Teachers keep asking us for a bare two-wheel robot chassis that pupils can turn into line followers and small sumo robots. They add the controller, motor driver and sensors; we supply the rolling base. Plan on 20,000 a year. It works indoors on smooth floors and has to carry 0.5 kg at 0.5 m/s or better, climb a 1-in-12 ramp with that load and turn on the spot. It must fit our classroom storage tray, 240 x 180 x 75 mm inside, and weigh under 300 g without cells. Supply is 6 V from ordinary alkaline AA cells that a child can change without tools, with an on/off switch.

It should roll forward as soon as the cells are in. Later the pupils put their own driver in circuit, with no cutting or soldering. Keep a clear spot on top for a 69 x 54 mm controller board. They hang sensors under the front and need to see them from above to line them up. One lesson measures distance, so at least one wheel needs something a cheap light sensor can count, every 15 mm of travel or finer.

The drives must swap with the TT-pattern ones schools already own: body 22.5 mm high and 18.8 mm wide, two M3 cross holes 17.5 mm apart and 20.5 mm behind the shaft, and a 5.4 mm shaft, 3.7 mm across its flats, coming out on both sides. We'll sell gears as spares, so a worn one must be replaceable with hand tools. Between us and our suppliers we have sheet cutting and folding, machining, 3D printing, plastic and rubber moulding, die casting, presswork, wire forming, cold heading, sintering and the usual catalogue parts.

---

## What the ramp asks of each wheel

I budget 265 g for the chassis, about 96 g for four AA cells and 500 g of load: 0.86 kg, or 8.4 N. A 1-in-12 ramp takes 8.4 / 12 = 0.70 N. Rolling drag, assumed at 3%, adds 0.25 N. On a 66 mm wheel, 0.95 N shared by two is 0.016 N m each. At 0.5 m/s the wheels turn at 145 rpm.

With the load over the axle, each wheel carries at most 4.2 N. With the load 67 mm behind it, the third support takes 4.9 x 67 / 124 = 2.65 N of it.

## Two driven wheels and a swivelling third

| Choice | Taken | Alternative | Why it loses |
|---|---|---|---|
| Third support | caster | fixed skid | friction of 0.3 x 2.65 = 0.8 N lifts the ramp's demand to 1.75 N; the drives are rated for 1.33 N |
| Driven wheels | two | four | two more drives and wheels add about 120 g, the caster saves 30 g: about 355 g |
| Reduction | 48:1 | 24:1, three meshes | works the motor past its best point, which gives 0.0007 x 24 x 0.73 = 0.012 N m against 0.016 needed |
| | | 120:1 | 12,500 / 120 = 104 rpm even without load, or 0.36 m/s |
| Motor | along the robot | along the axle | can and cap are 25 mm long; the body is 18.8 mm wide |
| Cells | on top, near the axle | flat between the drives | the holder is over 62 mm wide; 43 mm is free between the ends of the motor screws |
| Deck | clear acrylic | aluminium | hides the sensors |

The track is 135 mm. The tyres' inner faces stand 4.5 mm outside the 100 mm deck, which widens to a 152 mm bumper ahead of them.

The holder's middle lies 21 mm ahead of the axle. That leaves 60 mm of clear deck between the switch and the caster's screws, 100 mm wide, for the board.

## Forty-eight to one inside the TT body

A size 130 motor turns 12,500 rpm free at 6 V and stalls at 0.0036 N m. Its pinion drives a crown gear, which turns the motion through 90 degrees. Three spur meshes follow on two axes 11.25 mm apart: 24/8 x 36/9 x 27/18 x 32/12 = 48.

- Rated: 0.0007 N m x 48 x 0.9^4 = 0.022 N m at about 200 rpm, against 0.016 needed.
- Stalled: cells and leads pass about 0.82 A to one motor, which gives 0.09 N m.
- Last mesh at stall: 90 N mm / 8 mm = 11.3 N. Over 3.2 mm of face, at module 0.5 and form factor 0.25, that is 28 MPa, under half of the 60 MPa or so at which acetal yields, so it bears short stalls.
- Shaft: the wheel's 4.2 N acts 18.3 mm outside the start of the flats. 77 N mm on about 10 mm³ is 8 MPa.
- Bearings: they lie 17 mm apart, so the outer one takes 4.2 x 37 / 17 = 9 N, or 0.7 MPa on the moulded bore.

The first compound gear idles on the output shaft. The crown gear and second compound gear run on one 2 mm steel pin. A rib in the case backs the crown gear under the motor pinion, with 0.1 mm of play.

## Hanging the drives from a flat sheet

The TT holes run crosswise, so each drive is clamped between two T-shaped brackets that hang through the deck. Bracket, body, bracket and nut add up to 27.2 mm, inside an M3 x 30 screw. The upper nut would reach past the deck's underside, so the deck is relieved beside each inner slot. Outside, the screw heads clear the wheel by 1.3 mm.

The 3 mm deck sees 4.9 x 67 x 57 / 124 = 151 N mm under the load. The 73 mm left beside the tie slots has a modulus of 110 mm³, so the stress is 1.4 MPa.

## A caster on twenty balls

The caster's top is 32.25 mm above the floor and the deck's underside 44.25 mm, so 12 mm standoffs join them. Twenty 2.5 mm balls run between pressed races of 8.2 mm radius. The wheel trails by 13.5 mm, outside the ball ring, so a headed rivet must hold the front of the fork up.

## Materials and processes at 20,000 a year

| Pieces | Material | Process | What it asks of the shape |
|---|---|---|---|
| Deck, 4 brackets | clear acrylic, 3 mm | laser cutting | through-cuts only, 0.3 mm play in slots |
| Gearbox cases and covers | ABS | injection moulding | seam on the motor's axis, 1 degree draft |
| Pinions, three gear types, output shafts | acetal | injection moulding | pin gates; slides for the shaft's journals and flats |
| Motor straps | PP | injection moulding | thin, springy loop |
| Rims, encoder disc | ABS | injection moulding | crush ribs in the sockets; slides for the tyre's seat |
| Tyres | TPE | injection moulding | soft enough to strip off the core |
| Caster wheel, cell tray | PP | injection moulding | wheel pocketed; windows under the tray's lips |
| Caster plate, fork | steel DC01, zinc | stamping, case-hardened | even 0.8 mm sheet |
| King rivet | steel C10C, zinc | cold heading | plain tail, spread after fitting |
| 4 contact springs | spring steel, nickel | wire forming | eye and coil from one wire |

Bought parts are the motors, gear pins, balls, screws, nuts, standoffs, axle rivet, eyelets, switch, connectors and leads. Adapter leads and pinion pullers are to join them, but the model lacks both so far.

## Rolling at once, steering later

Four cells in series give 6 V. The holder's plug enters the middle of three keyed sockets under the deck, and the switch feeds the outer two. Each motor has its own plug. One motor lies turned over, so both wheels roll forward as plugged. To steer, the pupil unplugs the motors and puts a driver between. One with matching connectors plugs straight in. One with screw terminals would need cut leads, so three adapter leads must come in the box: one with a plug for an outer socket and two with sockets for the motors' plugs, all with crimped ferrules at the other end. They aren't in the model yet.

Both motors stalled draw up to 1.5 A; switch and connectors bear 3 A. Each motor's two 1.2 mm leads pass a 2.8 mm hole in the gearbox's nose, which eases a pull on the solder tabs.

The right shaft carries a 20-slot disc: 207 mm / 20 = 10.4 mm per slot. It rises 1.3 mm past the deck's underside, into a cross-shaped opening that also takes the light sensor.

## Building it and changing a gear

1. Press the pinion on the motor. Lay pin, crown gear, first gear, motor, second gear and output shaft in the case. Close with the cover and two screws, then hook on the strap; the right drive also gets its disc.
2. Drop the inner bracket through the deck, raise the drive against it, and bring the outer bracket on the lower screw.
3. Rivet the caster, then fit it on its standoffs.
4. Fit holder, switch, sockets and plugs; push on the wheels last.

For a gear change, the wheel comes off first, then the motor screws, the disc if fitted, the strap and the two case screws.

The motor's pinion is pressed on. Its bore bears on the shaft with at most 58 MPa over 14 mm² in the hub and 9 MPa over 26 mm² under the teeth; at a friction of 0.2 that holds it with about 210 N, too much for fingers. Spare pinions therefore need a small screw puller, still to be drawn. Its 1 mm steel fork enters the 1.2 mm between pinion and motor boss and bears on 6.7 mm² of the hub's end: 31 MPa, about half of what acetal stands. The screw ends in a 1.8 mm pin that follows the shaft through the bore. A vice presses the new pinion on, one jaw on the shaft's rear end, which stands 0.9 mm proud of the motor, until the pinion is flush with the front end.

## Check against the brief

| Target | Verdict |
|---|---|
| 0.5 kg at 0.5 m/s | met by calculation: 0.69 m/s at the rated point with a full 6 V; with 0.6 A x 1.3 ohm = 0.8 V lost in cells and leads, and 2,430 rpm to the load, (12,500 x 5.2 / 6 - 2,430) / 48 = 175 rpm, or 0.60 m/s; run-down cells to be tested |
| 1-in-12 ramp | 1.33 N against 0.95 N; drag to be tested |
| Turn on the spot | met: wheels driven separately, once a driver is fitted |
| Tray 240 x 180 x 75 mm | met: 213 x 161 x 66 mm |
| Under 300 g | 265 g estimated; to be weighed |
| 6 V, AA cells without tools, switch | met; finger notches in the holder |
| Rolls at once; driver without cutting | met for a driver with matching connectors; open for one with screw terminals until the adapter leads are designed and added to the box |
| Board 69 x 54 mm | met: 100 x 60 mm clear |
| Sensors seen from above | met at the bumper, ahead of the holder |
| Count every 15 mm | met: 10.4 mm, right wheel only |
| TT drives | met in size: body 22.5 x 18.8 mm, holes 17.5 mm apart and 20.5 mm behind the shaft, shaft 5.4 mm and 3.7 mm across its flats; a school's own drive also needs a lead with our plug, to be added to the box |
| Gears replaceable | met with screwdriver and 5.5 mm spanner for the gears on the pin and output shaft; open for the motor's pinion, which a vice and the puller would change by calculation, until that puller is designed; its grip to be tested |
| 20,000 a year | moulds and press tools suit it; laser time to be planned |

There is no fuse. A motor bears a stall for seconds only, and the pupil's driver must limit its current. Before a driver is fitted nothing does, and that is a miss: before release the chassis needs protection of its own that cuts off both a short and a stalled motor, which the model doesn't have. A resettable fuse trips surely only at about twice the current it holds. One of 0.4 A for each motor would carry the 0.3 A of the rated point but trip only from 0.8 A, and two stalled motors draw 0.75 A each. What has to be worked out is a cut-off between 0.3 and 0.75 A that acts within seconds, its trip points and voltage loss to be tested.

Still open:
- The load belongs behind the axle. With 0.5 kg placed 60 mm ahead, the 0.36 kg chassis would need its centre 83 mm behind the axle to stay down, and it is much nearer. Hard reversing when empty may also lift the caster; to be tested. The bumper needs a skid beneath it, unless the buyer, still to be asked, can keep loads behind the axle and reversing gentle.
- Nothing matches the two motors' speeds, so it may drift until the pupils add control. The buyer hasn't yet said how much is allowed; a tight limit means pairing motors by speed.
- Acrylic cracks if the standoff screws are overtightened. Before release they need washers, or a tightening limit in the instructions.
- The gearbox keeps out coarse dirt only. A wear test with classroom dust must show whether the shaft needs seals.

design.py (build123d, millimetres) builds the pieces and their assembly, and ends with product, the parts list, where each made piece names the folder of its shop programs. Its other words: bodies: what moves as one, the first standing still; joins: how the copies of a body hold; joints: a tree, each at 0 in the pose drawn; holds_by: the pair that keeps a setting, or hand, or load; couples: gears, screws, belts and cables; rolls: how it runs on the floor; cables: drawn only; order: each copy with the way it comes from, and how far; show: about six seconds of the product at work; along: threaded on before the wire is fixed; carries: the load of its use; yearly: how many are made in a year; spec: the ratings, loads, sizes and flows of such a product; drives: what moves each axis; tools: tool points with their payload. Part 1 of 2:

FILE: design.py
"""Two-wheel robot chassis: a clear deck, two 48:1 gearmotors, a swivel caster, a holder for four AA cells and a switch."""
import math

from build123d import *


# ---- Layout: x along the axle, y forward to the bumper, the origin on the floor under the axle
TYRE_D, TYRE_W, TRACK = 66, 26, 135
AXLE_Z = TYRE_D / 2
DRIVE_X = 39  # middle of each gearbox
SIDES = (-1, 1)
DRAFT, BORE_DRAFT, LEAD_IN = 1, 0.6, 0.3
SHUT_OFF = 3  # draft where a mould's core shuts on its cavity
M3, M3_PITCH, M3_HOLE = 3, 0.5, 3.4
PLAY = 0.2  # running fits in mouldings
SLIP = 0.1  # locating fits in mouldings
GEAR_PLAY = 0.1  # the greased bores of the gears and of the output shaft, formed by ground core pins
CUT_PLAY = 0.3  # between laser-cut pieces

# ---- Gearbox, TT pattern: z along the output shaft, x toward the nose, z = 0 at the seam
BOX_H, BOX_HALF, BOX_NOSE, BOX_REAR = 22.5, 9.4, 11.3, -26.2
BOX_NOSE_R, BOX_EDGE_R, BOX_WALL, BOX_FLOOR = 5, 0.6, 1.2, 1.2
ROOM_HALF = BOX_HALF - BOX_FLOOR
MOUNT_X, MOUNT_PITCH, MOUNT_HOLE, MOUNT_BOSS = -20.5, 17.5, 3.2, 5.4  # TT gearmotor mounting holes
CASE_SCREW_D, CASE_SCREW_L, CASE_SCREW_HEAD = 2, 13, 3.8
CASE_SCREW_X, CASE_SCREW_Y, CASE_SCREW_SEAT, CASE_SCREW_BOSS = -23.2, 5.5, 7, 4.2
HEAD_BOSS = CASE_SCREW_HEAD + PLAY + 2 * BOX_WALL  # a full wall round each sunk screw head
CORNER_HOLE_X, CORNER_HOLE_Y, CORNER_HOLE_D = -24, 9, 1.4
PEGS = [(x, side * y) for x, y in ((8.4, 8.3), (-6.5, 9.4)) for side in SIDES]
PEG_D, PEG_H, PEG_BOSS = 1.5, 2, 3.4
CRADLE_END, CRADLE_WALL, CRADLE_PLAY = -37.2, 1, 0.05
HOOK_X, HOOK_L, HOOK_W, HOOK_H = -29.8, 3, 5.2, 2
HOOK_PAD, HOOK_THROAT, HOOK_LIP, HOOK_WINDOW = 0.3, 1.3, 0.3, 1.6  # the strap's bar presses on the pad, and the lip reaches over it
LUG_L, LUG_W, LUG_T, LUG_HOLE = 5, 5.2, 2.8, 2.8
COLLAR_D, COLLAR_H, LOCATOR_D, LOCATOR_H, BEARING_L = 7.8, 0.5, 4, 2, 3
PIN_D, PIN_L, PIN_FOOT, PIN_BOSS = 2, 18, -8.2, 4
PIN_ROOM = PIN_L + 0.6  # between the sockets' floors, for the longest pin to ISO 2338
SHAFT_D, SHAFT_FLATS, SHAFT_HALF, SHAFT_FLAT_L = 5.4, 3.7, 18.4, 8.2  # TT gearmotor shaft with two flats
SHAFT_CORE, SHAFT_WEB = 1.9, 3
SEAT_GRIP, RIB_R, RIB_GRIP, RIB_PITCH, RIB_RAMP = 0.02, 0.4, 0.2, 2.2, 1  # seat and crush ribs in the hubs that push on the shaft

# ---- Gears, greased: teeth, profile shift, and the two faces along the shaft
MODULE, PRESSURE, BACKLASH, END_PLAY = 0.5, 20, 0.08, 0.1
ADDENDUM, DEDENDUM, SHORT_ADDENDA = 1.1, 1.35, {8: 0.8, 9: 0.9, 12: 1}  # in modules; long teeth would come to a point on the small pinions
PINION_TEETH, PINION_SHIFT, PINION_FACE, PINION_HUB_D, PINION_HUB_L, PINION_BORE = 8, 0.3, 4.2, 4.2, 2.4, 1.98
CROWN_TEETH, CROWN_IN, CROWN_OUT, CROWN_BACK, CROWN_WEB = 24, 5.85, 6.9, -4.4, 1.2
CROWN_TIPS, CROWN_ROOT, CROWN_EASE, CROWN_EDGE = -1.65, -2.7, 0.06, 0.15
STEADY_L, STEADY_W = 2, 1  # the rib that backs the crown gear under the pinion
CROWN_PINION, CROWN_COLLAR_D = (9, 0.4, CROWN_TIPS, 2.75), 6
FIRST_WHEEL, FIRST_PINION = (36, -0.4, -1, 1), (18, 0, 1, 4.7)
SECOND_WHEEL, SECOND_PINION = (27, 0, 2.8, 4.4), (12, 0.3, 4.4, 8)
OUTPUT_WHEEL = (32, 0.2, 4.8, 8)
WHEEL_RECESS_D, WHEEL_RECESS_Z = 12.4, 7  # the cover's bearing reaches into the output wheel
PIN_X = -MODULE * (CROWN_PINION[0] + FIRST_WHEEL[0]) / 2
PIN_SOCKET_X = PIN_X + SLIP / 2  # the teeth press the pin against its sockets' far side

# ---- Motor, size 130: z along its shaft, z = 0 at the front of the can
MOTOR_D, MOTOR_FLATS, CAN_L, CAN_WALL, CAP_L = 20.1, 15.1, 20, 0.5, 5
MOTOR_BOSS_D, MOTOR_BOSS_H, CAP_BOSS_D, CAP_BOSS_H, CAP_EDGE_R = 6.1, 1.6, 10, 2.3, 1.6
MOTOR_SHAFT_D, MOTOR_SHAFT_OUT, MOTOR_SHAFT_L = 2, 9.4, 37.6
KNURL_D, KNURL_L, KNURL_TEETH, KNURL_GROOVE = 2.06, 2.2, 12, 0.15
CAP_GROOVE_R, CAP_GROOVE_DEPTH, LANCE_W, LANCE_L, LANCE_Z, EMBOSS_Z, EMBOSS_W = 1.2, 0.9, 0.5, 4, -2.7, -11, 7
MOTOR_X = BOX_REAR - 0.1
STACK_D, STACK_TOP, STACK_L, POLE_W, AIR_GAP = 12.6, -4.5, 9, 2, 0.4
COIL_IN, COIL_OUT, COIL_BUILD, INSULATOR_T, SPACER_D = 2.2, 4.4, 1.5, 0.6, 3.2
COMMUTATOR_D, COMMUTATOR_TOP, COMMUTATOR_L = 3.6, -19, 4.4
MAGNET_TOP, MAGNET_L, MAGNET_GAP, MAGNET_WIRE, THRUST_T = -3, 12, 7.2, 0.6, 0.3
BRUSH_Z, BRUSH_W, BRUSH_T, TAB_REACH = -22.2, 2, 0.25, 8.8
STRAP_T, STRAP_W, STRAP_NECK, STRAP_RING, STRAP_BAR, STRAP_BEND, STRAP_END_R = 0.9, 10, 7.5, 14.4, 2.5, 0.9, 1.6
STRAP_PRELOAD, STRAP_FLARE = 0.3, 0.1  # drawn free: the bowed back presses on the motor's cap, and the legs on the hooks' pads
STRAP_OVERTRAVEL = HOOK_LIP + 0.2  # pushed at its corners, the back flattens by this, and the bars drop past the lips
STRAP_REAR = MOTOR_X - CAN_L - CAP_L

# ---- Wheel: z along the axle, outward
RIM_W, RIM_SEAT_D, RIM_FLANGE_D, RIM_FLANGE_T, RIM_WALL, RIM_LEDGE_D = TYRE_W, 50, 52.6, 1.2, 1.5, 44.6
SPOKES, SPOKE_FACE, SPOKE_T, SPOKE_ROOT, SPOKE_TIP, SPOKE_RIB = 5, 11.8, 2.7, 12, 5, 1.2
DISH_D, DISH_FLOOR, HUB_CAP_D, HUB_CAP_Z, HUB_END_D, HUB_CORE = 16.4, 6.8, 9.4, 10.8, 8.4, 3.4
DIMPLE_R, DIMPLE_D = 17, 1.8
SOCKET_L = 7.8
SOCKET_FLOOR = DRIVE_X + SHAFT_HALF - TRACK / 2
TREAD_BLOCKS, TREAD_DEPTH, TREAD_GAP, TREAD_CROWN, TREAD_SLANT = 25, 0.7, 2.2, 1.3, 2.4
TREAD_INNER, TREAD_OUTER = (0.9, 5.8), (7.5, 12.6)
TREAD_FLAT, TYRE_SHOULDER, SHOULDER_DROP = 3.5, 10.5, 3.2
TYRE_WALL, BEAD_W, HOLLOW_R, TYRE_STRETCH = 2.2, 1.8, 3.8, 1
WHEEL_TURN, TYRE_TURN = 45, {-1: 5, 1: 12}
DISC_D, DISC_T, DISC_SLOTS, DISC_SLOT_W, DISC_SLOT_R, DISC_HUB_D, DISC_HUB_L = 25, 1.6, 20, 1.3, (7.5, 11), 8.6, 4
DISC_Z = 0.4 - SHAFT_HALF

# ---- Deck and brackets
SHEET = 3
DECK_Z = AXLE_Z + BOX_H / 2
DECK_TOP = DECK_Z + SHEET
DECK_W, TAIL_Y, TAIL_CORNER_Y, TAIL_R = 100, -127, -116, 4
BUMPER_W, BUMPER_REAR, BUMPER_FRONT, BUMPER_KNEE = 152, 42, 76, (61, 62.5)
BRACKET_STEM, BRACKET_HEAD, BRACKET_HEAD_H, BRACKET_DROP, BRACKET_R, BRACKET_ADJUST = 11, 15, 4, 24.5, 1.5, 0.6
CROSS_X, CROSS_ARM, CROSS_L, CROSS_W = 22.3, 5.5, 22, 13
CENTRE_HOLES_Y, CENTRE_HOLE_D, EYE_Y, EYE_D = (-15, 0, 15), 3.4, 47, 19
SPARE_HOLES = [(44.5, -115, 3.4), (37.3, -62, 4.4), (45, -47, 3.8), (14, -32, 4.6),
               (43, 31.5, 3.4), (53, 46.5, 3), (60, 57, 3), (47.5, 64.5, 3), (8, 71.5, 3)]
HIDDEN_HOLES = [(24, 56, 3.4)]
SIDE_WINDOW_X, SIDE_WINDOW_Y, FRONT_WINDOW_X, FRONT_WINDOW_Y = 39.5, -84, 33.5, 41
WINDOW_L, WINDOW_W, WINDOW_PITCH = 7.8, 4, 7.8
TIE_SLOT_X, TIE_SLOT_Y, TIE_SLOT_L, SLOT_W = 18.7, -67.3, 13.5, 3.2
LONG_SLOT_Y, LONG_SLOT_L = 63, 67
SLANT_SLOT_X, SLANT_SLOT_Y, SLANT_SLOT_L, SLANT_SLOT_ANGLE = 52, 54.5, 32, 29
MOTOR_SCREW_L, NUT_FLATS, NUT_H = 30, 5.5, 2.4  # nuts to ISO 4032
NUT_ROOM_L, NUT_ROOM_W, NUT_ROOM_R = 7.5, 3, 1  # beside each inner bracket's slot, so that the upper nut turns clear of the deck

# ---- Caster: z along the swivel, the wheel trails at -y
CASTER_Y, CASTER_HOLES, CASTER_TURN, STANDOFF_L, STANDOFF_FLATS = -110.75, (29, 22.5), -10, 12, 4.7
CASTER_TOP = DECK_Z - STANDOFF_L
DECK_SCREW_L, CASTER_SCREW_L, SMALL_HEAD = 8, 6, (5, 1.8)
STEEL, CASTER_L, CASTER_W, CASTER_CORNER, CASTER_WAIST = 0.8, 38, 32.5, 4, 1.6
DISH_R, DISH_FLAT_R, DISH_DEPTH = 14.8, 12.8, 2.3
RACE_R, RACE_BEND, RACE_SLOPE, RACE_HALF, GROOVE_HALF, BALL_D, BALLS = 8.2, 1.7, 32, 2.6, 1.45, 2.5, 20
FORK_R, FORK_GAP, FORK_BLEND, FORK_SKIRT, FORK_TAIL, LEG_R, TRAIL = 11.8, 13.6, 3, 3.5, 13, 3.6, 13.5
ROLLER_D, ROLLER_W, ROLLER_CROWN, ROLLER_HUB_D = 25, 12.4, 1.4, 7
ROLLER_POCKET_R, ROLLER_WEB, ROLLER_RIBS, ROLLER_RIB = (4.2, 9.4), 2.6, 6, 1.4  # the solid wheel is cored out from its far side
AXLE_D, AXLE_HEAD_D, AXLE_HEAD_H = 4, 6.4, 1
SWIVEL_PLAY = 0.3  # between the fork and the king rivet's head
KING_D, KING_SHOULDER_D, KING_HEAD_D, KING_HEAD_H, KING_END_D, KING_END_H = 5, 6, 11, 1.6, 8.5, 1.2
RACE_ROUNDING = RACE_BEND * (1 / math.cos(math.radians(RACE_SLOPE)) - 1)
RACE_RISE, GROOVE_DROP = (half * math.tan(math.radians(RACE_SLOPE)) for half in (RACE_HALF, GROOVE_HALF))
BALL_Z = RACE_RISE - RACE_ROUNDING - DISH_DEPTH - STEEL - BALL_D / 2  # from the caster's top
FORK_Z = BALL_Z - BALL_D / 2 + GROOVE_DROP - RACE_ROUNDING
FORK_DROP = CASTER_TOP + FORK_Z - ROLLER_D / 2
KING_SHOULDER_L = SWIVEL_PLAY - FORK_Z - DISH_DEPTH

# ---- Cell holder: four bays for AA cells (IEC LR6, 14.5 x 50.5)
HOLDER_Y, TRAY_L, TRAY_H, TRAY_FLOOR, TRAY_END, TRAY_WALL, TRAY_CORNER = 21.3, 58, 15.8, 1.8, 1.7, 0.9, 4
CELL_D, BAY_PITCH, BED_R = 14.5, 15.4, 3.5
BAYS = [(k - 1.5) * BAY_PITCH for k in range(4)]
CELL_Z = TRAY_FLOOR + CELL_D / 2
TRAY_HALF = BAYS[-1] + CELL_D / 2 + TRAY_WALL
NOTCH_L, NOTCH_Z, DIVIDER_H, GUSSET_L, LIP_WINDOW = 19, 8.5, 7, 5, 2.8
LIP_R, LIP_ANGLE, LIP_CORNER = 7.3, 43, 2.5  # the lips follow the cell and lean in 2 mm over it
WIRE_SLOT, SLIT_W, SLIT_H, RECESS_D, RECESS_DEPTH = 1.3, 2.4, 8, 8.6, 0.7
LEAD_GATE_X, LEAD_GATE_W, LEAD_GATE_H, FLOOR_SLIT_BAYS = 19.2, 3.2, 4, (0, 2, 3)  # at the foot of the front wall
WALL_Y = TRAY_L / 2 - TRAY_END  # foot of an end wall
CONTACT_Y = WALL_Y + (CELL_Z - TRAY_FLOOR) * math.tan(math.radians(DRAFT / 2))
WIRE, COIL_BASE_R, COIL_TIP_R, COIL_TURNS, COIL_PITCH = 0.5, 4.4, 2.6, 4, 2.8
SMALL_EYELET, LARGE_EYELET, EYELET_WALL = (2.5, 4.6), (3.5, 6), 0.3  # tube and flange
FLANGE_H, PLUS_HEAD_H = 0.45, 1.5  # the plus contacts' domed heads stand proud of the leads that are clinched under them
HOLDER_SCREW_L, SUNK_HEAD_D, COUNTERSINK_D = 8, 5.5, 6.3  # M3 head to ISO 7046 in a countersink to ISO 15065, flush under the cell
SUNK_HEAD_H = (COUNTERSINK_D - M3) / 2

# ---- Rocker switch, 15 x 10.5 for a 13.5 x 8.5 cut-out: it tips along x
SWITCH_Y, SWITCH_L, SWITCH_W, SWITCH_RIM, SWITCH_CUT_L, SWITCH_CUT_W = -29.3, 15, 10.5, 1.2, 13.5, 8.5
SWITCH_DEPTH, SWITCH_TILT, SWITCH_TABS, SWITCH_TAB_L, SWITCH_TAB_W = 9, 11, (0, 4.5), 4.5, 2.4
SWITCH_TAB_T, SWITCH_EYE_D, SWITCH_EYE_Z = 0.6, 1, 1.3 - SWITCH_DEPTH - SWITCH_TAB_L
ROCKER_W, ROCKER_EDGE_R = 5.8, 0.5

# ---- Leads and their keyed 2-pole connectors, RCY pattern of 2.5 mm pitch: z from the socket's mouth toward the plug's leads
LEAD_D, LEAD_BEND, JUMPER_D = 1.2, 5.4, 0.5
SOCKET_Y, SOCKET_PITCH, POLE_PITCH = 22, 11, 2.5
SHROUD_L, SHROUD_W, SHROUD_T = 18, 6.6, 4
PLUG_L, PLUG_W, PLUG_T, PLUG_ENTRY, PLUG_KEY, PLUG_BARB, PLUG_BARB_Z = 15.5, 5, 2.5, 8, 0.7, 0.35, -4
CONTACT_W, CONTACT_PIN, CONTACT_PIN_L, CONTACT_SET = 1.6, 0.64, 6, 1

UP = (Align.CENTER, Align.CENTER, Align.MIN)
DOWN = (Align.CENTER, Align.CENTER, Align.MAX)


def tan(degrees):
    return math.tan(math.radians(degrees))


def polar(radius, degrees):
    return radius * math.cos(math.radians(degrees)), radius * math.sin(math.radians(degrees))


def flatted(diameter, flats):
    """A circle with two flats that face +y and -y."""
    with BuildSketch() as section:
        Circle(diameter / 2)
        Rectangle(2 * diameter, flats, mode=Mode.INTERSECT)
    return section.sketch


def cored_hole(d, mouth, bottom):
    """A drafted hole along z with a lead-in at its mouth; d is its size at the bottom."""
    way, wide = math.copysign(1, bottom - mouth), d / 2 + abs(bottom - mouth) * tan(BORE_DRAFT)
    with BuildPart() as hole:
        with BuildSketch(Plane.XZ):
            Polygon((0, mouth), (wide + LEAD_IN / 2, mouth), (wide, mouth + way * LEAD_IN), (d / 2, bottom), (0, bottom), align=None)
        revolve(axis=Axis.Z)
    return hole.part


def bore_mouth(part, end):
    """The edge of the bore in the part's lowest (0) or highest (-1) face."""
    return part.faces().sort_by(Axis.Z)[end].inner_wires()[0].edges()


def spur_outline(teeth, shift):
    """Involute teeth with fully rounded roots; the first one points along +x."""
    pitch, step = MODULE * teeth / 2, 360 / teeth
    base, root = pitch * math.cos(math.radians(PRESSURE)), pitch + MODULE * (shift - DEDENDUM)
    tip = pitch + MODULE * (shift + SHORT_ADDENDA.get(teeth, ADDENDUM))
    thickness = MODULE * (math.pi / 2 + 2 * shift * tan(PRESSURE)) - BACKLASH / 2

    def roll(radius):
        return math.acos(min(base / radius, 1))

    def half_angle(radius):
        return math.degrees(thickness / (2 * pitch) + tan(PRESSURE) - math.radians(PRESSURE) - math.tan(roll(radius)) + roll(radius))

    foot = root  # where the root's rounding runs into the flank
    for _ in range(12):
        gap = math.radians(step / 2 - half_angle(foot))
        lean = gap + roll(foot)
        foot = (root + foot * math.sin(gap) * (1 - math.sin(lean)) / math.cos(lean)) / math.cos(gap)
    start = base if base > foot + BACKLASH / 2 else foot
    flank = (start, (start + tip) / 2, tip)
    with BuildLine() as tooth:
        for side in SIDES:
            ThreePointArc(*[polar(r, side * half_angle(r)) for r in flank])
            if foot < start:
                Line(*[polar(r, side * half_angle(r)) for r in (foot, start)])
        Line(*[polar(tip, side * half_angle(tip)) for side in SIDES])
        ThreePointArc(polar(foot, half_angle(foot)), polar(root, step / 2), polar(foot, step - half_angle(foot)))
    with BuildSketch() as outline:
        make_face([edge.rotate(Axis.Z, k * step) for k in range(teeth) for edge in tooth.edges()])
    return outline.sketch


def spur(teeth, shift, bottom, top, gap_first=False):
    """A toothed disc; gap_first puts a gap on the line of centres."""
    outline = spur_outline(teeth, shift)
    with BuildPart() as disc:
        with BuildSketch(Plane.XY.offset(bottom)):
            add(outline, rotation=180 / teeth if gap_first else 0)
        extrude(amount=top - bottom)
    return disc.part


def pressed_ring(mid_line, reach):
    """Sheet of even thickness, turned about z through a rounded mid line, out to reach."""
    with BuildPart() as ring:
        with BuildSketch(Plane.XZ):
            with BuildLine():
                FilletPolyline(*mid_line, radius=RACE_BEND)
                offset(amount=STEEL / 2, side=Side.BOTH)
            make_face()
            Rectangle(reach, 4 * DISH_DEPTH, align=(Align.MIN, Align.CENTER), mode=Mode.INTERSECT)
        revolve(axis=Axis.Z)
    return ring.part


# ================================================================ deck

def make_deck():
    half, bumper = DECK_W / 2, BUMPER_W / 2
    with BuildPart() as deck:
        with BuildSketch() as plan:
            with BuildLine():
                ThreePointArc((-half, TAIL_CORNER_Y), (0, TAIL_Y), (half, TAIL_CORNER_Y))
                front = ThreePointArc((-BUMPER_KNEE[0], BUMPER_KNEE[1]), (0, BUMPER_FRONT), BUMPER_KNEE)
                for side in SIDES:
                    Polyline((side * half, TAIL_CORNER_Y), (side * half, BUMPER_REAR), (side * bumper, BUMPER_REAR))
                    TangentArc(front @ (side > 0), (side * bumper, BUMPER_REAR), tangent=(front % (side > 0)) * side)
            make_face()
            fillet([v for v in plan.vertices() if abs(v.Y - TAIL_CORNER_Y) < 0.01], TAIL_R)
            fillet([v for v in plan.vertices() if abs(v.Y - BUMPER_REAR) < 0.01], BRACKET_R)
            # on the centre line: spare holes, the sensor eye and slot, the switch, the caster
            with Locations(*[(0, y) for y in CENTRE_HOLES_Y]):
                Circle(CENTRE_HOLE_D / 2, mode=Mode.SUBTRACT)
            with Locations((0, EYE_Y)):
                Circle(EYE_D / 2, mode=Mode.SUBTRACT)
            with Locations((0, LONG_SLOT_Y)):
                SlotOverall(LONG_SLOT_L, SLOT_W, mode=Mode.SUBTRACT)
            with Locations((0, SWITCH_Y)):
                Rectangle(SWITCH_CUT_W, SWITCH_CUT_L, mode=Mode.SUBTRACT)
            with Locations((0, CASTER_Y)):
                with GridLocations(*CASTER_HOLES, 2, 2):
                    Circle(M3_HOLE / 2, mode=Mode.SUBTRACT)
            for side in SIDES:
                for x, y, d in SPARE_HOLES + HIDDEN_HOLES + [(BAYS[-1], HOLDER_Y, M3_HOLE)]:
                    with Locations((side * x, y)):
                        Circle(d / 2, mode=Mode.SUBTRACT)
                with Locations(*[(side * DRIVE_X + way * (BOX_HALF + SHEET / 2), MOUNT_X) for way in SIDES]):
                    Rectangle(SHEET + CUT_PLAY, BRACKET_STEM + CUT_PLAY, mode=Mode.SUBTRACT)  # bracket slot and edge notch
                with Locations((side * (DRIVE_X - BOX_HALF - SHEET), MOUNT_X)):
                    RectangleRounded(2 * NUT_ROOM_W, NUT_ROOM_L, NUT_ROOM_R, mode=Mode.SUBTRACT)
                with Locations((side * CROSS_X, 0)):  # room for an encoder disc and its light fork
                    Rectangle(CROSS_ARM, CROSS_L, mode=Mode.SUBTRACT)
                    Rectangle(CROSS_W, CROSS_ARM, mode=Mode.SUBTRACT)
                with Locations((side * SIDE_WINDOW_X, SIDE_WINDOW_Y)):
                    with GridLocations(0, WINDOW_PITCH, 1, 3):
                        Rectangle(WINDOW_L, WINDOW_W, mode=Mode.SUBTRACT)
                with Locations((side * FRONT_WINDOW_X, FRONT_WINDOW_Y)):
                    with GridLocations(WINDOW_PITCH, 0, 3, 1):
                        Rectangle(WINDOW_W, WINDOW_L, mode=Mode.SUBTRACT)
                with Locations((side * TIE_SLOT_X, TIE_SLOT_Y)):
                    SlotOverall(TIE_SLOT_L, SLOT_W, mode=Mode.SUBTRACT)
                with Locations((side * SLANT_SLOT_X, SLANT_SLOT_Y)):
                    SlotOverall(SLANT_SLOT_L, SLOT_W, rotation=-side * SLANT_SLOT_ANGLE, mode=Mode.SUBTRACT)
        extrude(amount=SHEET)
    return deck.part


def make_bracket():
    """y = 0 is the underside of the head, which lies on the deck."""
    axle = AXLE_Z - DECK_TOP
    with BuildPart() as bracket:
        with BuildSketch() as tee:
            Rectangle(BRACKET_HEAD, BRACKET_HEAD_H, align=(Align.CENTER, Align.MIN))
            Rectangle(BRACKET_STEM, SHEET + BRACKET_DROP, align=(Align.CENTER, Align.MAX))
            rows = tee.vertices().group_by(Axis.Y)
            fillet(rows[0] + rows[-1], BRACKET_R)
            with Locations((0, axle - MOUNT_PITCH / 2)):  # the round hole locates the gearbox; the slot takes up the error in pitch
                Circle(M3_HOLE / 2, mode=Mode.SUBTRACT)
            with Locations((0, axle + MOUNT_PITCH / 2)):
                SlotCenterToCenter(BRACKET_ADJUST, M3_HOLE, rotation=90, mode=Mode.SUBTRACT)
        extrude(amount=SHEET)
    return bracket.part


# ================================================================ gearbox

CRADLE_D, CRADLE_FLATS = MOTOR_D + 2 * CRADLE_PLAY, MOTOR_FLATS + 2 * CRADLE_PLAY
CRADLE_TOP = CRADLE_FLATS / 2 + CRADLE_WALL
MOUNTS = [(MOUNT_X, side * MOUNT_PITCH / 2) for side in SIDES]
CASE_SCREWS = [(CASE_SCREW_X, side * CASE_SCREW_Y) for side in SIDES]


def gearbox_plan(inset, rear):
    with BuildSketch() as plan:
        with Locations((rear, 0)):
            Rectangle(BOX_NOSE - inset - rear, BOX_H - 2 * inset, align=(Align.MIN, Align.CENTER))
        fillet(plan.vertices().group_by(Axis.X)[-1], BOX_NOSE_R - inset)
    return plan.sketch


def gearbox_half(sunk_heads=()):
    """What case and cover share: the shell with its bosses, the motor's cradle and the strap's hook. The seam lies on z = 0."""
    outside, inside = gearbox_plan(0, BOX_REAR), gearbox_plan(BOX_WALL, BOX_REAR + BOX_FLOOR)
    cradle_section = flatted(CRADLE_D + 2 * CRADLE_WALL, 2 * CRADLE_TOP)
    motor_section, mount_hole = flatted(CRADLE_D, CRADLE_FLATS), cored_hole(MOUNT_HOLE - END_PLAY, 0, BOX_HALF)
    with BuildPart() as room:
        extrude(inside, amount=ROOM_HALF, taper=DRAFT)
        for places, d in ((MOUNTS, MOUNT_BOSS), (CASE_SCREWS, CASE_SCREW_BOSS), (PEGS, PEG_BOSS)):
            with Locations(*places):
                Cone(d / 2, d / 2 + ROOM_HALF * tan(DRAFT), ROOM_HALF, align=UP, mode=Mode.SUBTRACT)
        for x, y in sunk_heads:
            with Locations((x, y, CASE_SCREW_SEAT - BOX_WALL)):
                Cone(HEAD_BOSS / 2, HEAD_BOSS / 2 + ROOM_HALF * tan(DRAFT), ROOM_HALF, align=UP, mode=Mode.SUBTRACT)
    with BuildPart() as cradle:
        with BuildSketch(Plane.YZ.offset(CRADLE_END)):
            add(cradle_section)
        extrude(amount=BOX_REAR + BOX_EDGE_R - CRADLE_END)
        with BuildSketch(Plane.XZ):
            Polygon((CRADLE_END, 0), (0, 0), (0, BOX_HALF), (CRADLE_END + BOX_HALF * tan(DRAFT), BOX_HALF), align=None)
        extrude(amount=BOX_H, both=True, mode=Mode.INTERSECT)
    with BuildPart() as seat:
        with BuildSketch(Plane.YZ.offset(CRADLE_END - 1)):
            add(motor_section)
        extrude(amount=-CRADLE_END)
        with BuildSketch(Plane.XZ):
            Polygon((CRADLE_END - 1, 0), (BOX_REAR, 0), (MOTOR_X, CRADLE_FLATS / 2), (CRADLE_END - 1, CRADLE_FLATS / 2), align=None)
        extrude(amount=BOX_H, both=True, mode=Mode.INTERSECT)
    with BuildPart() as half:
        extrude(outside, amount=BOX_HALF, taper=DRAFT)
        fillet(half.edges().group_by(Axis.Z)[-1].sort_by(Axis.X)[1:], BOX_EDGE_R)
        add(cradle.part)
        with BuildSketch(Plane.XZ):  # hook, with a ramp toward the motor and a lip toward the gears
            with Locations((HOOK_X, CRADLE_TOP)):
                Polygon((-HOOK_L, 0), (0, 0), (0, HOOK_THROAT), (HOOK_LIP, HOOK_THROAT), (HOOK_LIP, HOOK_H), (-HOOK_LIP, HOOK_H), align=None)
        extrude(amount=HOOK_W / 2, both=True)
        with Locations((HOOK_X, 0, CRADLE_TOP)):
            Box(BOX_REAR + BOX_EDGE_R - HOOK_X, STRAP_W, HOOK_PAD, align=(Align.MIN, Align.CENTER, Align.MIN))
        with Locations((0, 0, BOX_HALF)):
            Cylinder(COLLAR_D / 2, COLLAR_H, align=UP)
        add(room.part, mode=Mode.SUBTRACT)
        add(seat.part, mode=Mode.SUBTRACT)
        with Locations((HOOK_X + HOOK_WINDOW / 2, 0, 0)):  # window under the lip
            Box(HOOK_WINDOW, HOOK_W, CRADLE_TOP + HOOK_PAD, align=UP, mode=Mode.SUBTRACT)
        with Locations((BOX_REAR, 0, 0)):  # centres the motor's boss
            Cylinder(MOTOR_BOSS_D / 2 + CRADLE_PLAY, 4 * BOX_FLOOR, rotation=(0, 90, 0), mode=Mode.SUBTRACT)
        with Locations(*MOUNTS):
            add(mount_hole, mode=Mode.SUBTRACT)
    return half.part


def make_gearbox_case():
    """The inner half; it is turned over when fitted, so its z runs against the gears'."""
    shell = gearbox_half()
    shaft_boss, pin_boss, steady = END_PLAY - FIRST_WHEEL[2], END_PLAY / 2 - CROWN_BACK, END_PLAY - CROWN_BACK
    relief = cored_hole(SHAFT_D + PLAY, shaft_boss, BOX_HALF + COLLAR_H - BEARING_L)
    socket, pilot = cored_hole(PIN_D + SLIP, pin_boss, -PIN_FOOT), cored_hole(0.75 * CASE_SCREW_D, 0, CASE_SCREW_L - CASE_SCREW_SEAT + 1)
    with BuildPart() as case:
        add(shell)
        for x, d, top in ((0, COLLAR_D, shaft_boss), (PIN_X, PIN_BOSS, pin_boss)):  # the gears lie on these
            with Locations((x, 0, top)):
                Cone(d / 2 - (ROOM_HALF - top) * tan(BORE_DRAFT), d / 2, ROOM_HALF - top, align=UP)
        with BuildSketch(Plane.XY.offset(steady)):  # keeps the crown gear from tipping out of mesh
            with Locations((PIN_X - (CROWN_IN + CROWN_OUT) / 2, 0)):
                SlotOverall(STEADY_L, STEADY_W)
        extrude(amount=ROOM_HALF - steady, taper=-DRAFT)
        with Locations(*[(CORNER_HOLE_X, side * CORNER_HOLE_Y, ROOM_HALF) for side in SIDES]):
            Cylinder(CORNER_HOLE_D / 2, BOX_FLOOR, align=UP, mode=Mode.SUBTRACT)
        with Locations(*PEGS):
            Cone(PEG_D / 2 - END_PLAY, PEG_D / 2, PEG_H, align=DOWN)
        with BuildSketch(Plane.XY.offset(-LUG_T / 2)) as lug:
            with Locations((BOX_NOSE + CRADLE_PLAY, 0)):
                Rectangle(LUG_L, LUG_W, align=(Align.MIN, Align.CENTER))
            fillet(lug.vertices().group_by(Axis.X)[-1], BOX_EDGE_R)
        extrude(amount=LUG_T)
        with Locations((BOX_NOSE, 0, 0)):
            Box(BOX_WALL, LUG_W, LUG_T / 2, align=UP)
        with Locations((BOX_NOSE + LUG_L / 2, 0, 0)):
            Cylinder(LUG_HOLE / 2, LUG_T, mode=Mode.SUBTRACT)
        Cylinder((SHAFT_D + GEAR_PLAY) / 2, SHAFT_HALF, align=UP, mode=Mode.SUBTRACT)
        add(relief, mode=Mode.SUBTRACT)
        with Locations((PIN_SOCKET_X, 0, 0)):
            add(socket, mode=Mode.SUBTRACT)
        with Locations(*CASE_SCREWS):
            add(pilot, mode=Mode.SUBTRACT)
    return case.part


def make_gearbox_cover():
    """The half next to the wheel."""
    shell = gearbox_half(CASE_SCREWS)
    socket, peg_hole = cored_hole(PIN_D + SLIP, SECOND_PINION[3] + END_PLAY, PIN_FOOT + PIN_ROOM), cored_hole(PEG_D + SLIP, 0, PEG_H + 0.5)
    screw_hole = cored_hole(CASE_SCREW_D + PLAY, 0, CASE_SCREW_SEAT)
    with BuildPart() as cover:
        add(shell)
        with Locations((PIN_X, 0, BOX_HALF)):
            Cone(LOCATOR_D / 2, LOCATOR_D / 2 - END_PLAY, LOCATOR_H, align=UP)
        for x, d, top in ((0, COLLAR_D, WHEEL_RECESS_Z), (PIN_X, PIN_BOSS, SECOND_PINION[3])):  # bearing boss and thrust pad
            with Locations((x, 0, top + END_PLAY)):
                Cylinder(d / 2, ROOM_HALF - top - END_PLAY, align=UP)
        Cylinder((SHAFT_D + GEAR_PLAY) / 2, SHAFT_HALF, align=UP, mode=Mode.SUBTRACT)
        with Locations((0, 0, WHEEL_RECESS_Z + END_PLAY)):
            Cone((SHAFT_D + GEAR_PLAY) / 2 + LEAD_IN, (SHAFT_D + GEAR_PLAY) / 2, LEAD_IN, align=UP, mode=Mode.SUBTRACT)
        with Locations((PIN_SOCKET_X, 0, 0)):
            add(socket, mode=Mode.SUBTRACT)
        with Locations(*PEGS):
            add(peg_hole, mode=Mode.SUBTRACT)
        with Locations(*CASE_SCREWS):
            add(screw_hole, mode=Mode.SUBTRACT)
        with Locations(*[(x, y, CASE_SCREW_SEAT) for x, y in CASE_SCREWS]):
            Cylinder((CASE_SCREW_HEAD + PLAY) / 2, BOX_HALF, align=UP, mode=Mode.SUBTRACT)
    return cover.part


def make_pinion():
    """z = 0 is the end of the motor's shaft. The thick hub grips the knurl; the thin wall under the teeth lies on the smooth end."""
    outline = spur_outline(PINION_TEETH, PINION_SHIFT)
    with BuildPart() as pinion:
        extrude(outline, amount=PINION_FACE, dir=(0, 0, -1))
        with Locations((0, 0, -PINION_FACE)):
            Cylinder(PINION_HUB_D / 2, PINION_HUB_L, align=DOWN)
        Cylinder(PINION_BORE / 2, PINION_FACE + PINION_HUB_L, align=DOWN, mode=Mode.SUBTRACT)
        chamfer(bore_mouth(pinion, 0), LEAD_IN)
    return pinion.part


def crown_gap(radius):
    """The gap between two face teeth at that radius: a rack's, at the pressure angle that the pinion has there."""
    base = MODULE * PINION_TEETH / 2 * math.cos(math.radians(PRESSURE))
    rolling = radius * PINION_TEETH / CROWN_TEETH
    angle = math.acos(base / rolling)
    tooth = (math.pi / 2 + 2 * PINION_SHIFT * tan(PRESSURE)) / PINION_TEETH + tan(PRESSURE) - math.radians(PRESSURE)
    half = rolling * (tooth - math.tan(angle) + angle) + CROWN_EASE
    root, top = CROWN_ROOT, CROWN_TIPS + 0.5
    with BuildSketch(Plane.YZ.offset(radius)) as gap:
        Polygon(*[(side * (half + (z + rolling) * math.tan(angle)), z) for side, z in ((-1, root), (1, root), (1, top), (-1, top))], align=None)
    return gap.sketch


def make_crown_gear():
    teeth, sections = spur(*CROWN_PINION), [crown_gap(r) for r in (CROWN_IN - 0.05, CROWN_OUT + 0.05)]
    with BuildPart() as gap:
        loft(sections)
    with BuildPart() as crown:
        with Locations((0, 0, CROWN_BACK)):
            Cylinder(CROWN_OUT, CROWN_TIPS - CROWN_BACK, align=UP)
        chamfer(crown.edges().group_by(Axis.Z)[-1], CROWN_EDGE)
        with Locations((0, 0, CROWN_BACK + CROWN_WEB)):
            Cylinder(CROWN_IN, -CROWN_BACK, align=UP, mode=Mode.SUBTRACT)
        with PolarLocations(0, CROWN_TEETH):
            add(gap.part, mode=Mode.SUBTRACT)
        with Locations((0, 0, CROWN_TIPS)):  # the collar backs the small pinion's teeth
            Cone(CROWN_COLLAR_D / 2 + END_PLAY, CROWN_COLLAR_D / 2, CROWN_TIPS - CROWN_BACK, align=DOWN)
        add(teeth)
        Hole((PIN_D + GEAR_PLAY) / 2)
        chamfer(bore_mouth(crown, 0), LEAD_IN)
    return crown.part


def make_first_gear():
    discs = [spur(*row, gap_first=True) for row in (FIRST_WHEEL, FIRST_PINION)]
    with BuildPart() as gear:
        add(discs)
        Hole((SHAFT_D + GEAR_PLAY) / 2)
        chamfer(bore_mouth(gear, -1), LEAD_IN)
    return gear.part


def make_second_gear():
    discs = [spur(*row) for row in (SECOND_WHEEL, SECOND_PINION)]
    with BuildPart() as gear:
        add(discs)
        Hole((PIN_D + GEAR_PLAY) / 2)
        chamfer(bore_mouth(gear, 0), LEAD_IN)
    return gear.part


def make_output_shaft():
    teeth = spur(*OUTPUT_WHEEL, gap_first=True)
    with BuildPart() as wheel:
        add(teeth)
        with Locations((0, 0, WHEEL_RECESS_Z)):
            Cone(WHEEL_RECESS_D / 2 - LEAD_IN, WHEEL_RECESS_D / 2, OUTPUT_WHEEL[3] - WHEEL_RECESS_Z, align=UP, mode=Mode.SUBTRACT)
    with BuildPart() as shaft:
        Cylinder(SHAFT_D / 2, 2 * SHAFT_HALF)
        chamfer(shaft.edges().filter_by(GeomType.CIRCLE), LEAD_IN)
        with Locations(*[(0, side * (SHAFT_FLATS + SHAFT_D) / 2, end * SHAFT_HALF) for side in SIDES for end in SIDES]):
            Box(SHAFT_D, SHAFT_D, 2 * SHAFT_FLAT_L, mode=Mode.SUBTRACT)
        add(wheel.part)
        for turn in (0, 180):  # cored from both ends
            with Locations(Rot(turn, 0, 0) * Pos(0, 0, SHAFT_HALF)):
                Cone(SHAFT_CORE / 2 - 0.17, SHAFT_CORE / 2, SHAFT_HALF - SHAFT_WEB / 2, align=DOWN, mode=Mode.SUBTRACT)
    return shaft.part


def strap_side(grow):
    """The strap seen from the side: its inside, or with grow its outside."""
    corner, half = STRAP_REAR - STRAP_OVERTRAVEL - grow, MOTOR_FLATS / 2 + grow
    leg = [(corner, half), (CRADLE_END - 1, CRADLE_TOP + grow), (HOOK_X + STRAP_BAR, CRADLE_TOP + STRAP_FLARE + grow)]
    with BuildSketch(Plane.XZ) as side:
        with BuildLine():
            Polyline(*[(x, -z) for x, z in leg], *leg[::-1])
            ThreePointArc((corner, half), (STRAP_REAR + STRAP_PRELOAD - grow, 0), (corner, -half))
        make_face()
        fillet(side.vertices().group_by(Axis.X)[0], STRAP_BEND + grow)
    return side.sketch


def make_strap():
    inside, outside = strap_side(0), strap_side(STRAP_T)
    end = HOOK_X + STRAP_BAR
    with BuildPart() as width:
        with BuildSketch() as plan:
            edge = [(STRAP_REAR - 2, STRAP_NECK / 2), (CRADLE_END - 2, STRAP_NECK / 2), (CRADLE_END + 1, STRAP_W / 2), (end, STRAP_W / 2)]
            Polygon(*[(x, -y) for x, y in edge], *edge[::-1], align=None)
            fillet(plan.vertices().group_by(Axis.X)[-1], STRAP_END_R)
        extrude(amount=BOX_H, both=True)
        with Locations((STRAP_REAR, 0, 0)):
            Cylinder(STRAP_RING / 2, 4, rotation=(0, 90, 0))
    with BuildPart() as strap:
        extrude(outside, amount=STRAP_RING, both=True)
        extrude(inside, amount=STRAP_RING, both=True, mode=Mode.SUBTRACT)
        add(width.part, mode=Mode.INTERSECT)
        with Locations((STRAP_REAR, 0, 0)):
            Cylinder((CAP_BOSS_D + PLAY) / 2, 4, rotation=(0, 90, 0), mode=Mode.SUBTRACT)
        with Locations((HOOK_X, 0, 0)):  # windows for the hooks
            Box(HOOK_L + STRAP_OVERTRAVEL, HOOK_W + 2 * PLAY, BOX_H, align=(Align.MAX, Align.CENTER, Align.CENTER), mode=Mode.SUBTRACT)
    return strap.part


# ================================================================ motor, bought as a unit

def motor_keys(plane):
    """The two pairs of lugs by which the cap keys into the can."""
    with BuildSketch(plane) as keys:
        with GridLocations(MOTOR_D - CAN_WALL, 3, 2, 2):
            Rectangle(4 * CAN_WALL, 1)
    return keys.sketch


def make_motor_can():
    outside, inside = flatted(MOTOR_D, MOTOR_FLATS), flatted(MOTOR_D - 2 * CAN_WALL, MOTOR_FLATS - 2 * CAN_WALL)
    keys = motor_keys(Plane.XY.offset(-CAN_L))
    with BuildPart() as can:
        extrude(outside, amount=-CAN_L)
        fillet(can.edges().group_by(Axis.Z)[-1], 0.8)
        with BuildSketch(Plane.XY.offset(-CAN_WALL)):
            add(inside)
        extrude(amount=-CAN_L, mode=Mode.SUBTRACT)
        Cylinder(MOTOR_BOSS_D / 2, MOTOR_BOSS_H, align=UP)
        Hole(MOTOR_BOSS_D / 2 - CAN_WALL)
        extrude(keys, amount=1.5, mode=Mode.SUBTRACT)
        with Locations(*[(side * MOTOR_D / 2, 0, LANCE_Z) for side in SIDES]):  # lances that stop the magnets
            Box(4 * CAN_WALL, LANCE_L, LANCE_W, mode=Mode.SUBTRACT)
        with Locations((0, MOTOR_FLATS / 2, EMBOSS_Z)):  # panel pressed into the flat on the tabs' side
            Box(EMBOSS_W, CAN_WALL / 2, EMBOSS_W, mode=Mode.SUBTRACT)
    return can.part


def make_motor_bush():
    with BuildPart() as bush:
        with Locations((0, 0, MOTOR_BOSS_H)):
            Cylinder(MOTOR_BOSS_D / 2 - CAN_WALL, MOTOR_BOSS_H + CAN_WALL, align=DOWN)
        Hole(MOTOR_SHAFT_D / 2 + 0.02)
    return bush.part


def make_motor_magnet():
    inside = flatted(MOTOR_D - 2 * CAN_WALL, MOTOR_FLATS - 2 * CAN_WALL)
    with BuildPart() as magnet:
        with BuildSketch(Plane.XY.offset(MAGNET_TOP)):
            add(inside)
            Circle(STACK_D / 2 + AIR_GAP, mode=Mode.SUBTRACT)
            with Locations((MAGNET_GAP / 2, 0)):
                Rectangle(MOTOR_D, MOTOR_D, align=(Align.MIN, Align.CENTER), mode=Mode.INTERSECT)
        extrude(amount=-MAGNET_L)
    return magnet.part


def make_magnet_spring():
    """A hairpin on one flat of the can, which wedges the magnets apart."""
    half, y = (MAGNET_GAP - MAGNET_WIRE) / 2, (MOTOR_FLATS - MAGNET_WIRE) / 2 - CAN_WALL
    with BuildPart() as spring:
        with BuildLine() as hairpin:
            FilletPolyline(*[(side * half, y, MAGNET_TOP - depth) for side, depth in ((-1, 0), (-1, MAGNET_L), (1, MAGNET_L), (1, 0))], radius=half - MAGNET_WIRE)
        with BuildSketch(Plane((-half, y, MAGNET_TOP))):
            Circle(MAGNET_WIRE / 2)
        sweep(path=hairpin.line)
    return spring.part


def make_motor_brush():
    """A leaf that lies on the commutator, and its solder tab."""
    with BuildPart() as brush:
        with Locations((COMMUTATOR_D / 2, MOTOR_FLATS / 2, BRUSH_Z)):
            corner = (Align.MIN, Align.MAX, Align.CENTER)
            Box(BRUSH_T, MOTOR_FLATS / 2 + 1.5, BRUSH_W, align=corner)
            Box(TAB_REACH - COMMUTATOR_D / 2, BRUSH_T, BRUSH_W, align=corner)
        fillet(brush.edges().filter_by(Axis.Y).group_by(Axis.X)[-1], 0.7)
        with Locations((TAB_REACH - 1, MOTOR_FLATS / 2, BRUSH_Z)):
            Cylinder(0.45, 2, rotation=(90, 0, 0), mode=Mode.SUBTRACT)
    return brush.part


def make_motor_cap():
    outside, inside = flatted(MOTOR_D, MOTOR_FLATS), flatted(MOTOR_D - 3, MOTOR_FLATS - 3)
    boss, keys, brush = flatted(CAP_BOSS_D, CAP_BOSS_D - 1), motor_keys(Plane.XY.offset(-CAN_L)), make_motor_brush()
    with BuildPart() as lugs:
        extrude(keys, amount=1.5)
        extrude(outside, amount=-CAN_L, mode=Mode.INTERSECT)
    with BuildPart() as cap:
        with BuildSketch(Plane.XY.offset(-CAN_L)):
            add(outside)
        extrude(amount=-CAP_L)
        fillet(cap.edges().group_by(Axis.Z)[0], CAP_EDGE_R)
        with BuildSketch(Plane.XY.offset(-CAN_L - CAP_L)):
            add(boss)
        extrude(amount=-CAP_BOSS_H)
        fillet(cap.edges().group_by(Axis.Z)[0], 0.5)
        with BuildSketch(Plane.XY.offset(-CAN_L)):
            add(inside)
        extrude(amount=1.2 - CAP_L, mode=Mode.SUBTRACT)
        add(lugs.part)
        with Locations(*[(side * (MOTOR_D / 2 + CAP_GROOVE_R - CAP_GROOVE_DEPTH), 0, -CAN_L) for side in SIDES]):  # grooves behind the can's tabs
            Cylinder(CAP_GROOVE_R, CAP_L, align=DOWN, mode=Mode.SUBTRACT)
        with Locations((0, 0, -CAN_L)):
            Cylinder(MOTOR_SHAFT_D / 2 + 0.03, CAP_L + CAP_BOSS_H, align=DOWN, mode=Mode.SUBTRACT)
        add([brush, brush.mirror(Plane.YZ)], mode=Mode.SUBTRACT)
    return cap.part


def make_motor_shaft():
    with BuildPart() as shaft:
        with Locations((0, 0, MOTOR_SHAFT_OUT)):
            Cylinder(MOTOR_SHAFT_D / 2, MOTOR_SHAFT_L, align=DOWN)
        chamfer(shaft.edges().filter_by(GeomType.CIRCLE), 0.2)
        with Locations((0, 0, MOTOR_SHAFT_OUT - PINION_FACE - PINION_HUB_L)):  # fine straight knurl, under the pinion's hub only
            Cylinder(KNURL_D / 2, KNURL_L, align=UP)
            with PolarLocations(KNURL_D / 2, KNURL_TEETH):
                Box(KNURL_GROOVE, KNURL_GROOVE, KNURL_L, rotation=(0, 0, 45), align=UP, mode=Mode.SUBTRACT)
    return shaft.part


def three_poles(top, length):
    with BuildPart() as poles:
        with BuildSketch(Plane.XY.offset(top)):
            Circle(STACK_D / 2)
            Circle(STACK_D / 2 - 1, mode=Mode.SUBTRACT)
            with PolarLocations(STACK_D / 2, 3, start_angle=60):
                Rectangle(4, 1.8, mode=Mode.SUBTRACT)
            with PolarLocations(0, 3):
                Rectangle(STACK_D / 2 - 0.5, POLE_W, align=(Align.MIN, Align.CENTER))
            Circle(COIL_IN - 0.2)
            Circle(MOTOR_SHAFT_D / 2, mode=Mode.SUBTRACT)
        extrude(amount=-length)
    return poles.part


def make_motor_stack():
    return three_poles(STACK_TOP - INSULATOR_T, STACK_L - 2 * INSULATOR_T)


def make_motor_insulator():
    return three_poles(STACK_TOP, INSULATOR_T)


def make_motor_spacer():
    """Takes the rotor's thrust against the bush."""
    with BuildPart() as spacer:
        with Locations((0, 0, STACK_TOP)):
            Cylinder(SPACER_D / 2, -STACK_TOP - CAN_WALL - END_PLAY - THRUST_T, align=UP)
        Hole(MOTOR_SHAFT_D / 2)
    return spacer.part


def make_thrust_washer():
    with BuildPart() as washer:
        Cylinder(COMMUTATOR_D / 2, THRUST_T, align=DOWN)
        Hole(MOTOR_SHAFT_D / 2)
    return washer.part


def make_motor_coil():
    with BuildPart() as coil:
        with BuildSketch(Plane.YZ.offset(COIL_IN)):
            with Locations((0, STACK_TOP - STACK_L / 2)):
                RectangleRounded(POLE_W + 2 * COIL_BUILD, STACK_L + 2 * COIL_BUILD, COIL_BUILD)
                Rectangle(POLE_W, STACK_L, mode=Mode.SUBTRACT)
        extrude(amount=COIL_OUT - COIL_IN)
    return coil.part


def make_motor_commutator():
    with BuildPart() as commutator:
        with Locations((0, 0, COMMUTATOR_TOP)):
            Cylinder(COMMUTATOR_D / 2, COMMUTATOR_L, align=DOWN)
            with PolarLocations(COMMUTATOR_D / 2, 3):  # the gaps lie in line with the poles, as the brushes do with the magnets
                Box(0.6, 0.3, COMMUTATOR_L, align=DOWN, mode=Mode.SUBTRACT)
            Cylinder(COIL_OUT, 0.8, align=UP)  # spark-quenching ring
            Cylinder(COMMUTATOR_D / 2, STACK_TOP - STACK_L - COMMUTATOR_TOP, align=UP)
        Cylinder(MOTOR_SHAFT_D / 2, MOTOR_SHAFT_L, align=DOWN, mode=Mode.SUBTRACT)
    return commutator.part


# ================================================================ wheel

SPOKE_BACK = SPOKE_FACE - SPOKE_T
RIM_INSIDE = RIM_W / 2 - RIM_FLANGE_T


def shaft_socket(depth):
    """The room for the TT shaft, from its mouth at z = 0: its far half centres the shaft, and six ribs there grip it."""
    entry, seat = (flatted(SHAFT_D + play, SHAFT_FLATS + play) for play in (SLIP, -SEAT_GRIP))
    sunk = RIB_R - RIB_GRIP / 2
    ribs = [(way * RIB_PITCH / 2, side * (SHAFT_FLATS / 2 + sunk), depth / 2) for side in SIDES for way in SIDES]
    ribs += [(side * (SHAFT_D / 2 + sunk), 0, depth / 2) for side in SIDES]
    with BuildPart() as socket:
        extrude(entry, amount=depth / 2)
        extrude(seat, amount=depth)
        with Locations(*ribs):
            Cylinder(RIB_R, depth / 2, align=UP, mode=Mode.SUBTRACT)
            Cone(RIB_R / 2, RIB_R, RIB_RAMP, align=DOWN, mode=Mode.SUBTRACT)
    return socket.part

def make_rim():
    seat, flange, face, ledge = RIM_SEAT_D / 2, RIM_FLANGE_D / 2, RIM_W / 2, RIM_LEDGE_D / 2
    bore, dish, cap, hub_end = seat - RIM_WALL, DISH_D / 2, HUB_CAP_D / 2, SOCKET_FLOOR - SOCKET_L
    dish_back, socket = DISH_FLOOR - RIM_WALL, shaft_socket(SOCKET_L)
    with BuildPart() as rib:
        with BuildSketch(Plane.YZ.offset(cap - 1)):
            Polygon((-SPOKE_RIB / 2, SPOKE_BACK), (0.15 - SPOKE_RIB / 2, 0), (SPOKE_RIB / 2 - 0.15, 0), (SPOKE_RIB / 2, SPOKE_BACK), align=None)
        extrude(amount=seat - cap)
        with BuildSketch(Plane.XZ):
            Polygon((0, 1), (dish + RIM_WALL, 3.5), (seat, dish_back), (seat, SPOKE_BACK), (dish + 1, SPOKE_BACK), (dish, dish_back + 1), (0, dish_back + 1), align=None)
        extrude(amount=SPOKE_RIB, both=True, mode=Mode.INTERSECT)
    with BuildPart() as rim:
        with BuildSketch(Plane.XY.offset(SPOKE_BACK)) as star:
            with PolarLocations(0, SPOKES):
                Polygon((dish - 2, -SPOKE_ROOT / 2), (bore, -SPOKE_TIP / 2), (bore, SPOKE_TIP / 2), (dish - 2, SPOKE_ROOT / 2), align=None)
            Circle(dish + 2.6)
            fillet([v for v in star.vertices() if math.hypot(v.X, v.Y) < ledge - 5], 2)
            Circle(dish, mode=Mode.SUBTRACT)
        extrude(amount=SPOKE_T)
        with BuildSketch(Plane.XZ) as barrel:
            Polygon((bore + 0.3, -face), (flange, -face), (flange, -RIM_INSIDE), (seat, -RIM_INSIDE), (seat, RIM_INSIDE), (flange, RIM_INSIDE), (flange, face),
                    (bore + 0.6, face), (bore + 0.3, SPOKE_FACE - 0.7), (ledge, SPOKE_FACE - 1), (ledge, SPOKE_BACK), (bore, SPOKE_BACK), align=None)
            ends = barrel.vertices().group_by(Axis.Y)
            fillet(ends[0] + ends[-1], 0.5)
        revolve(axis=Axis.Z)
        with BuildSketch(Plane.XZ) as hub:
            Polygon((0, hub_end), (HUB_END_D / 2, hub_end), (cap, dish_back), (dish + 1, dish_back), (dish + RIM_WALL, SPOKE_BACK), (dish + RIM_WALL, SPOKE_FACE), (dish, SPOKE_FACE),
                    (dish - 0.5, DISH_FLOOR), (cap + 0.2, DISH_FLOOR), (cap, HUB_CAP_Z), (0, HUB_CAP_Z), align=None)
            fillet([v for v in hub.vertices() if abs(v.Y - HUB_CAP_Z) < 0.01 and v.X > 0], 0.8)
        revolve(axis=Axis.Z)
        with PolarLocations(0, SPOKES):
            add(rib.part)
        with Locations((0, 0, SPOKE_FACE)):
            with PolarLocations(DIMPLE_R, SPOKES):
                Cone(DIMPLE_D / 4, DIMPLE_D / 2, 0.5, align=DOWN, mode=Mode.SUBTRACT)
        with Locations((0, 0, hub_end)):  # socket for the TT shaft
            add(socket, mode=Mode.SUBTRACT)
        chamfer(bore_mouth(rim, 0), LEAD_IN)
        with Locations((0, 0, SOCKET_FLOOR)):
            Cone(HUB_CORE / 2, HUB_CORE / 2 - 0.2, SPOKE_BACK - SOCKET_FLOOR, align=UP, mode=Mode.SUBTRACT)
    return rim.part


def tyre_section(sink):
    """The tyre's outside, sunk below the tread's top; its bore is smaller than the rim's seat."""
    top, side, seat = TYRE_D / 2 - sink, TYRE_W / 2, (RIM_SEAT_D - TYRE_STRETCH) / 2
    with BuildSketch(Plane.XZ) as section:
        with BuildLine():
            Line((top, -TREAD_FLAT), (top, TREAD_FLAT))
            for way in SIDES:
                crown = TangentArc((top, way * TREAD_FLAT), (top - TREAD_CROWN, way * TYRE_SHOULDER), tangent=(0, way))
                turn = TangentArc(crown @ 1, (top - TREAD_CROWN - SHOULDER_DROP, way * side), tangent=crown % 1)
                Line(turn @ 1, (seat, way * side))
            Line((seat, -side), (seat, side))
        make_face()
    return section.sketch


def make_tyre():
    flange, top, carcass = RIM_FLANGE_D / 2, tyre_section(0), tyre_section(TREAD_DEPTH)
    with BuildSketch(Plane.XZ) as hollow:
        Rectangle(TYRE_D / 2 - TREAD_DEPTH - TYRE_WALL, 2 * (RIM_INSIDE - BEAD_W), align=(Align.MIN, Align.CENTER))
        fillet(hollow.vertices().group_by(Axis.X)[-1], HOLLOW_R)
    block = math.pi * TYRE_D / TREAD_BLOCKS - TREAD_GAP
    with BuildPart() as band:
        revolve(top, axis=Axis.Z)
    with BuildPart() as blocks:  # one pitch: two square shoulder blocks and a chevron
        with BuildSketch(Plane.YZ.offset(flange + 2)):
            for way in SIDES:
                for (near, far), slant in ((TREAD_INNER, TREAD_SLANT), (TREAD_OUTER, 0)):
                    corners = [(-block / 2 - slant, way * near), (block / 2 - slant, way * near), (block / 2, way * far), (-block / 2, way * far)]
                    Polygon(*corners[::way], align=None)
        extrude(amount=TYRE_D / 2 - flange)
        add(band.part, mode=Mode.INTERSECT)
    with BuildPart() as tyre:
        revolve(carcass, axis=Axis.Z)
        with PolarLocations(0, TREAD_BLOCKS):
            add(blocks.part)
        revolve(hollow.sketch, axis=Axis.Z, mode=Mode.SUBTRACT)
        for turn in (0, 180):  # the beads sit behind the rim's flanges
            with Locations(Rot(turn, 0, 0) * Pos(0, 0, RIM_INSIDE)):
                Cylinder(flange, TYRE_WALL, align=UP, mode=Mode.SUBTRACT)
    return tyre.part


def make_encoder_disc():
    socket = shaft_socket(DISC_HUB_L)
    with BuildPart() as disc:
        with BuildSketch():
            Circle(DISC_D / 2)
            with PolarLocations(sum(DISC_SLOT_R) / 2, DISC_SLOTS):
                Rectangle(DISC_SLOT_R[1] - DISC_SLOT_R[0], DISC_SLOT_W, mode=Mode.SUBTRACT)
        extrude(amount=DISC_T)
        Cone(DISC_HUB_D / 2, DISC_HUB_D / 2 - END_PLAY, DISC_HUB_L, align=UP)
        with Locations(Pos(0, 0, DISC_HUB_L) * Rot(180, 0, 0)):
            add(socket, mode=Mode.SUBTRACT)
        chamfer(bore_mouth(disc, -1), LEAD_IN)
    return disc.part


# ================================================================ caster

def caster_plate_form():
    """The plate as pressed, before it is trimmed; z = 0 is its top."""
    top, low = -STEEL / 2, -STEEL / 2 - DISH_DEPTH
    return pressed_ring([(0, low), (RACE_R - RACE_HALF, low), (RACE_R, low + RACE_RISE), (RACE_R + RACE_HALF, low), (DISH_FLAT_R, low), (DISH_R, top), (CASTER_L, top)], CASTER_L - 1)


def make_caster_plate():
    form = caster_plate_form()
    with BuildPart() as plate:
        with BuildSketch() as plan:
            with BuildLine():
                for side in SIDES:
                    x, y = side * (CASTER_L / 2 + 0.8), CASTER_W / 2
                    ThreePointArc((x, -y), (side * (CASTER_L / 2 - CASTER_WAIST), 0), (x, y))
                    Line((-x, side * y), (x, side * y))
            make_face()
            fillet(plan.vertices(), CASTER_CORNER)
            with GridLocations(*CASTER_HOLES, 2, 2):
                Circle(M3_HOLE / 2, mode=Mode.SUBTRACT)
            Circle((KING_D + END_PLAY) / 2, mode=Mode.SUBTRACT)
        extrude(amount=2 * DISH_DEPTH, both=True)
        add(form, mode=Mode.INTERSECT)
    return plate.part


def fork_block(inset):
    """The drawn fork's outside, or with an inset its inside: a round crown that runs out into two flat legs."""
    with BuildPart() as block:
        with BuildSketch(Plane.XY.offset(-inset)) as plan:
            Circle(FORK_R - inset)
            Rectangle(FORK_GAP + 2 * (STEEL - inset), 2 * TRAIL - inset, align=(Align.CENTER, Align.MAX))
            fillet([v for v in plan.vertices() if -FORK_R < v.Y < -1], FORK_BLEND + inset)
        extrude(amount=-ROLLER_D)
        fillet(block.edges().group_by(Axis.Z)[-1].sort_by(Axis.Y)[1:], 2 * STEEL - inset)
    return block.part


def caster_fork_form():
    """The fork as drawn, before it is trimmed; z = 0 is its top."""
    mid, reach = -STEEL / 2, FORK_R - 2 * STEEL - 0.03
    outside, inside = fork_block(0), fork_block(STEEL)
    race = pressed_ring([(0, mid), (RACE_R - GROOVE_HALF, mid), (RACE_R, mid - GROOVE_DROP), (RACE_R + GROOVE_HALF, mid), (FORK_R, mid)], reach)
    with BuildPart() as form:
        add(outside)
        add(inside, mode=Mode.SUBTRACT)
        Cylinder(reach, 4 * STEEL, mode=Mode.SUBTRACT)
        add(race)
    return form.part
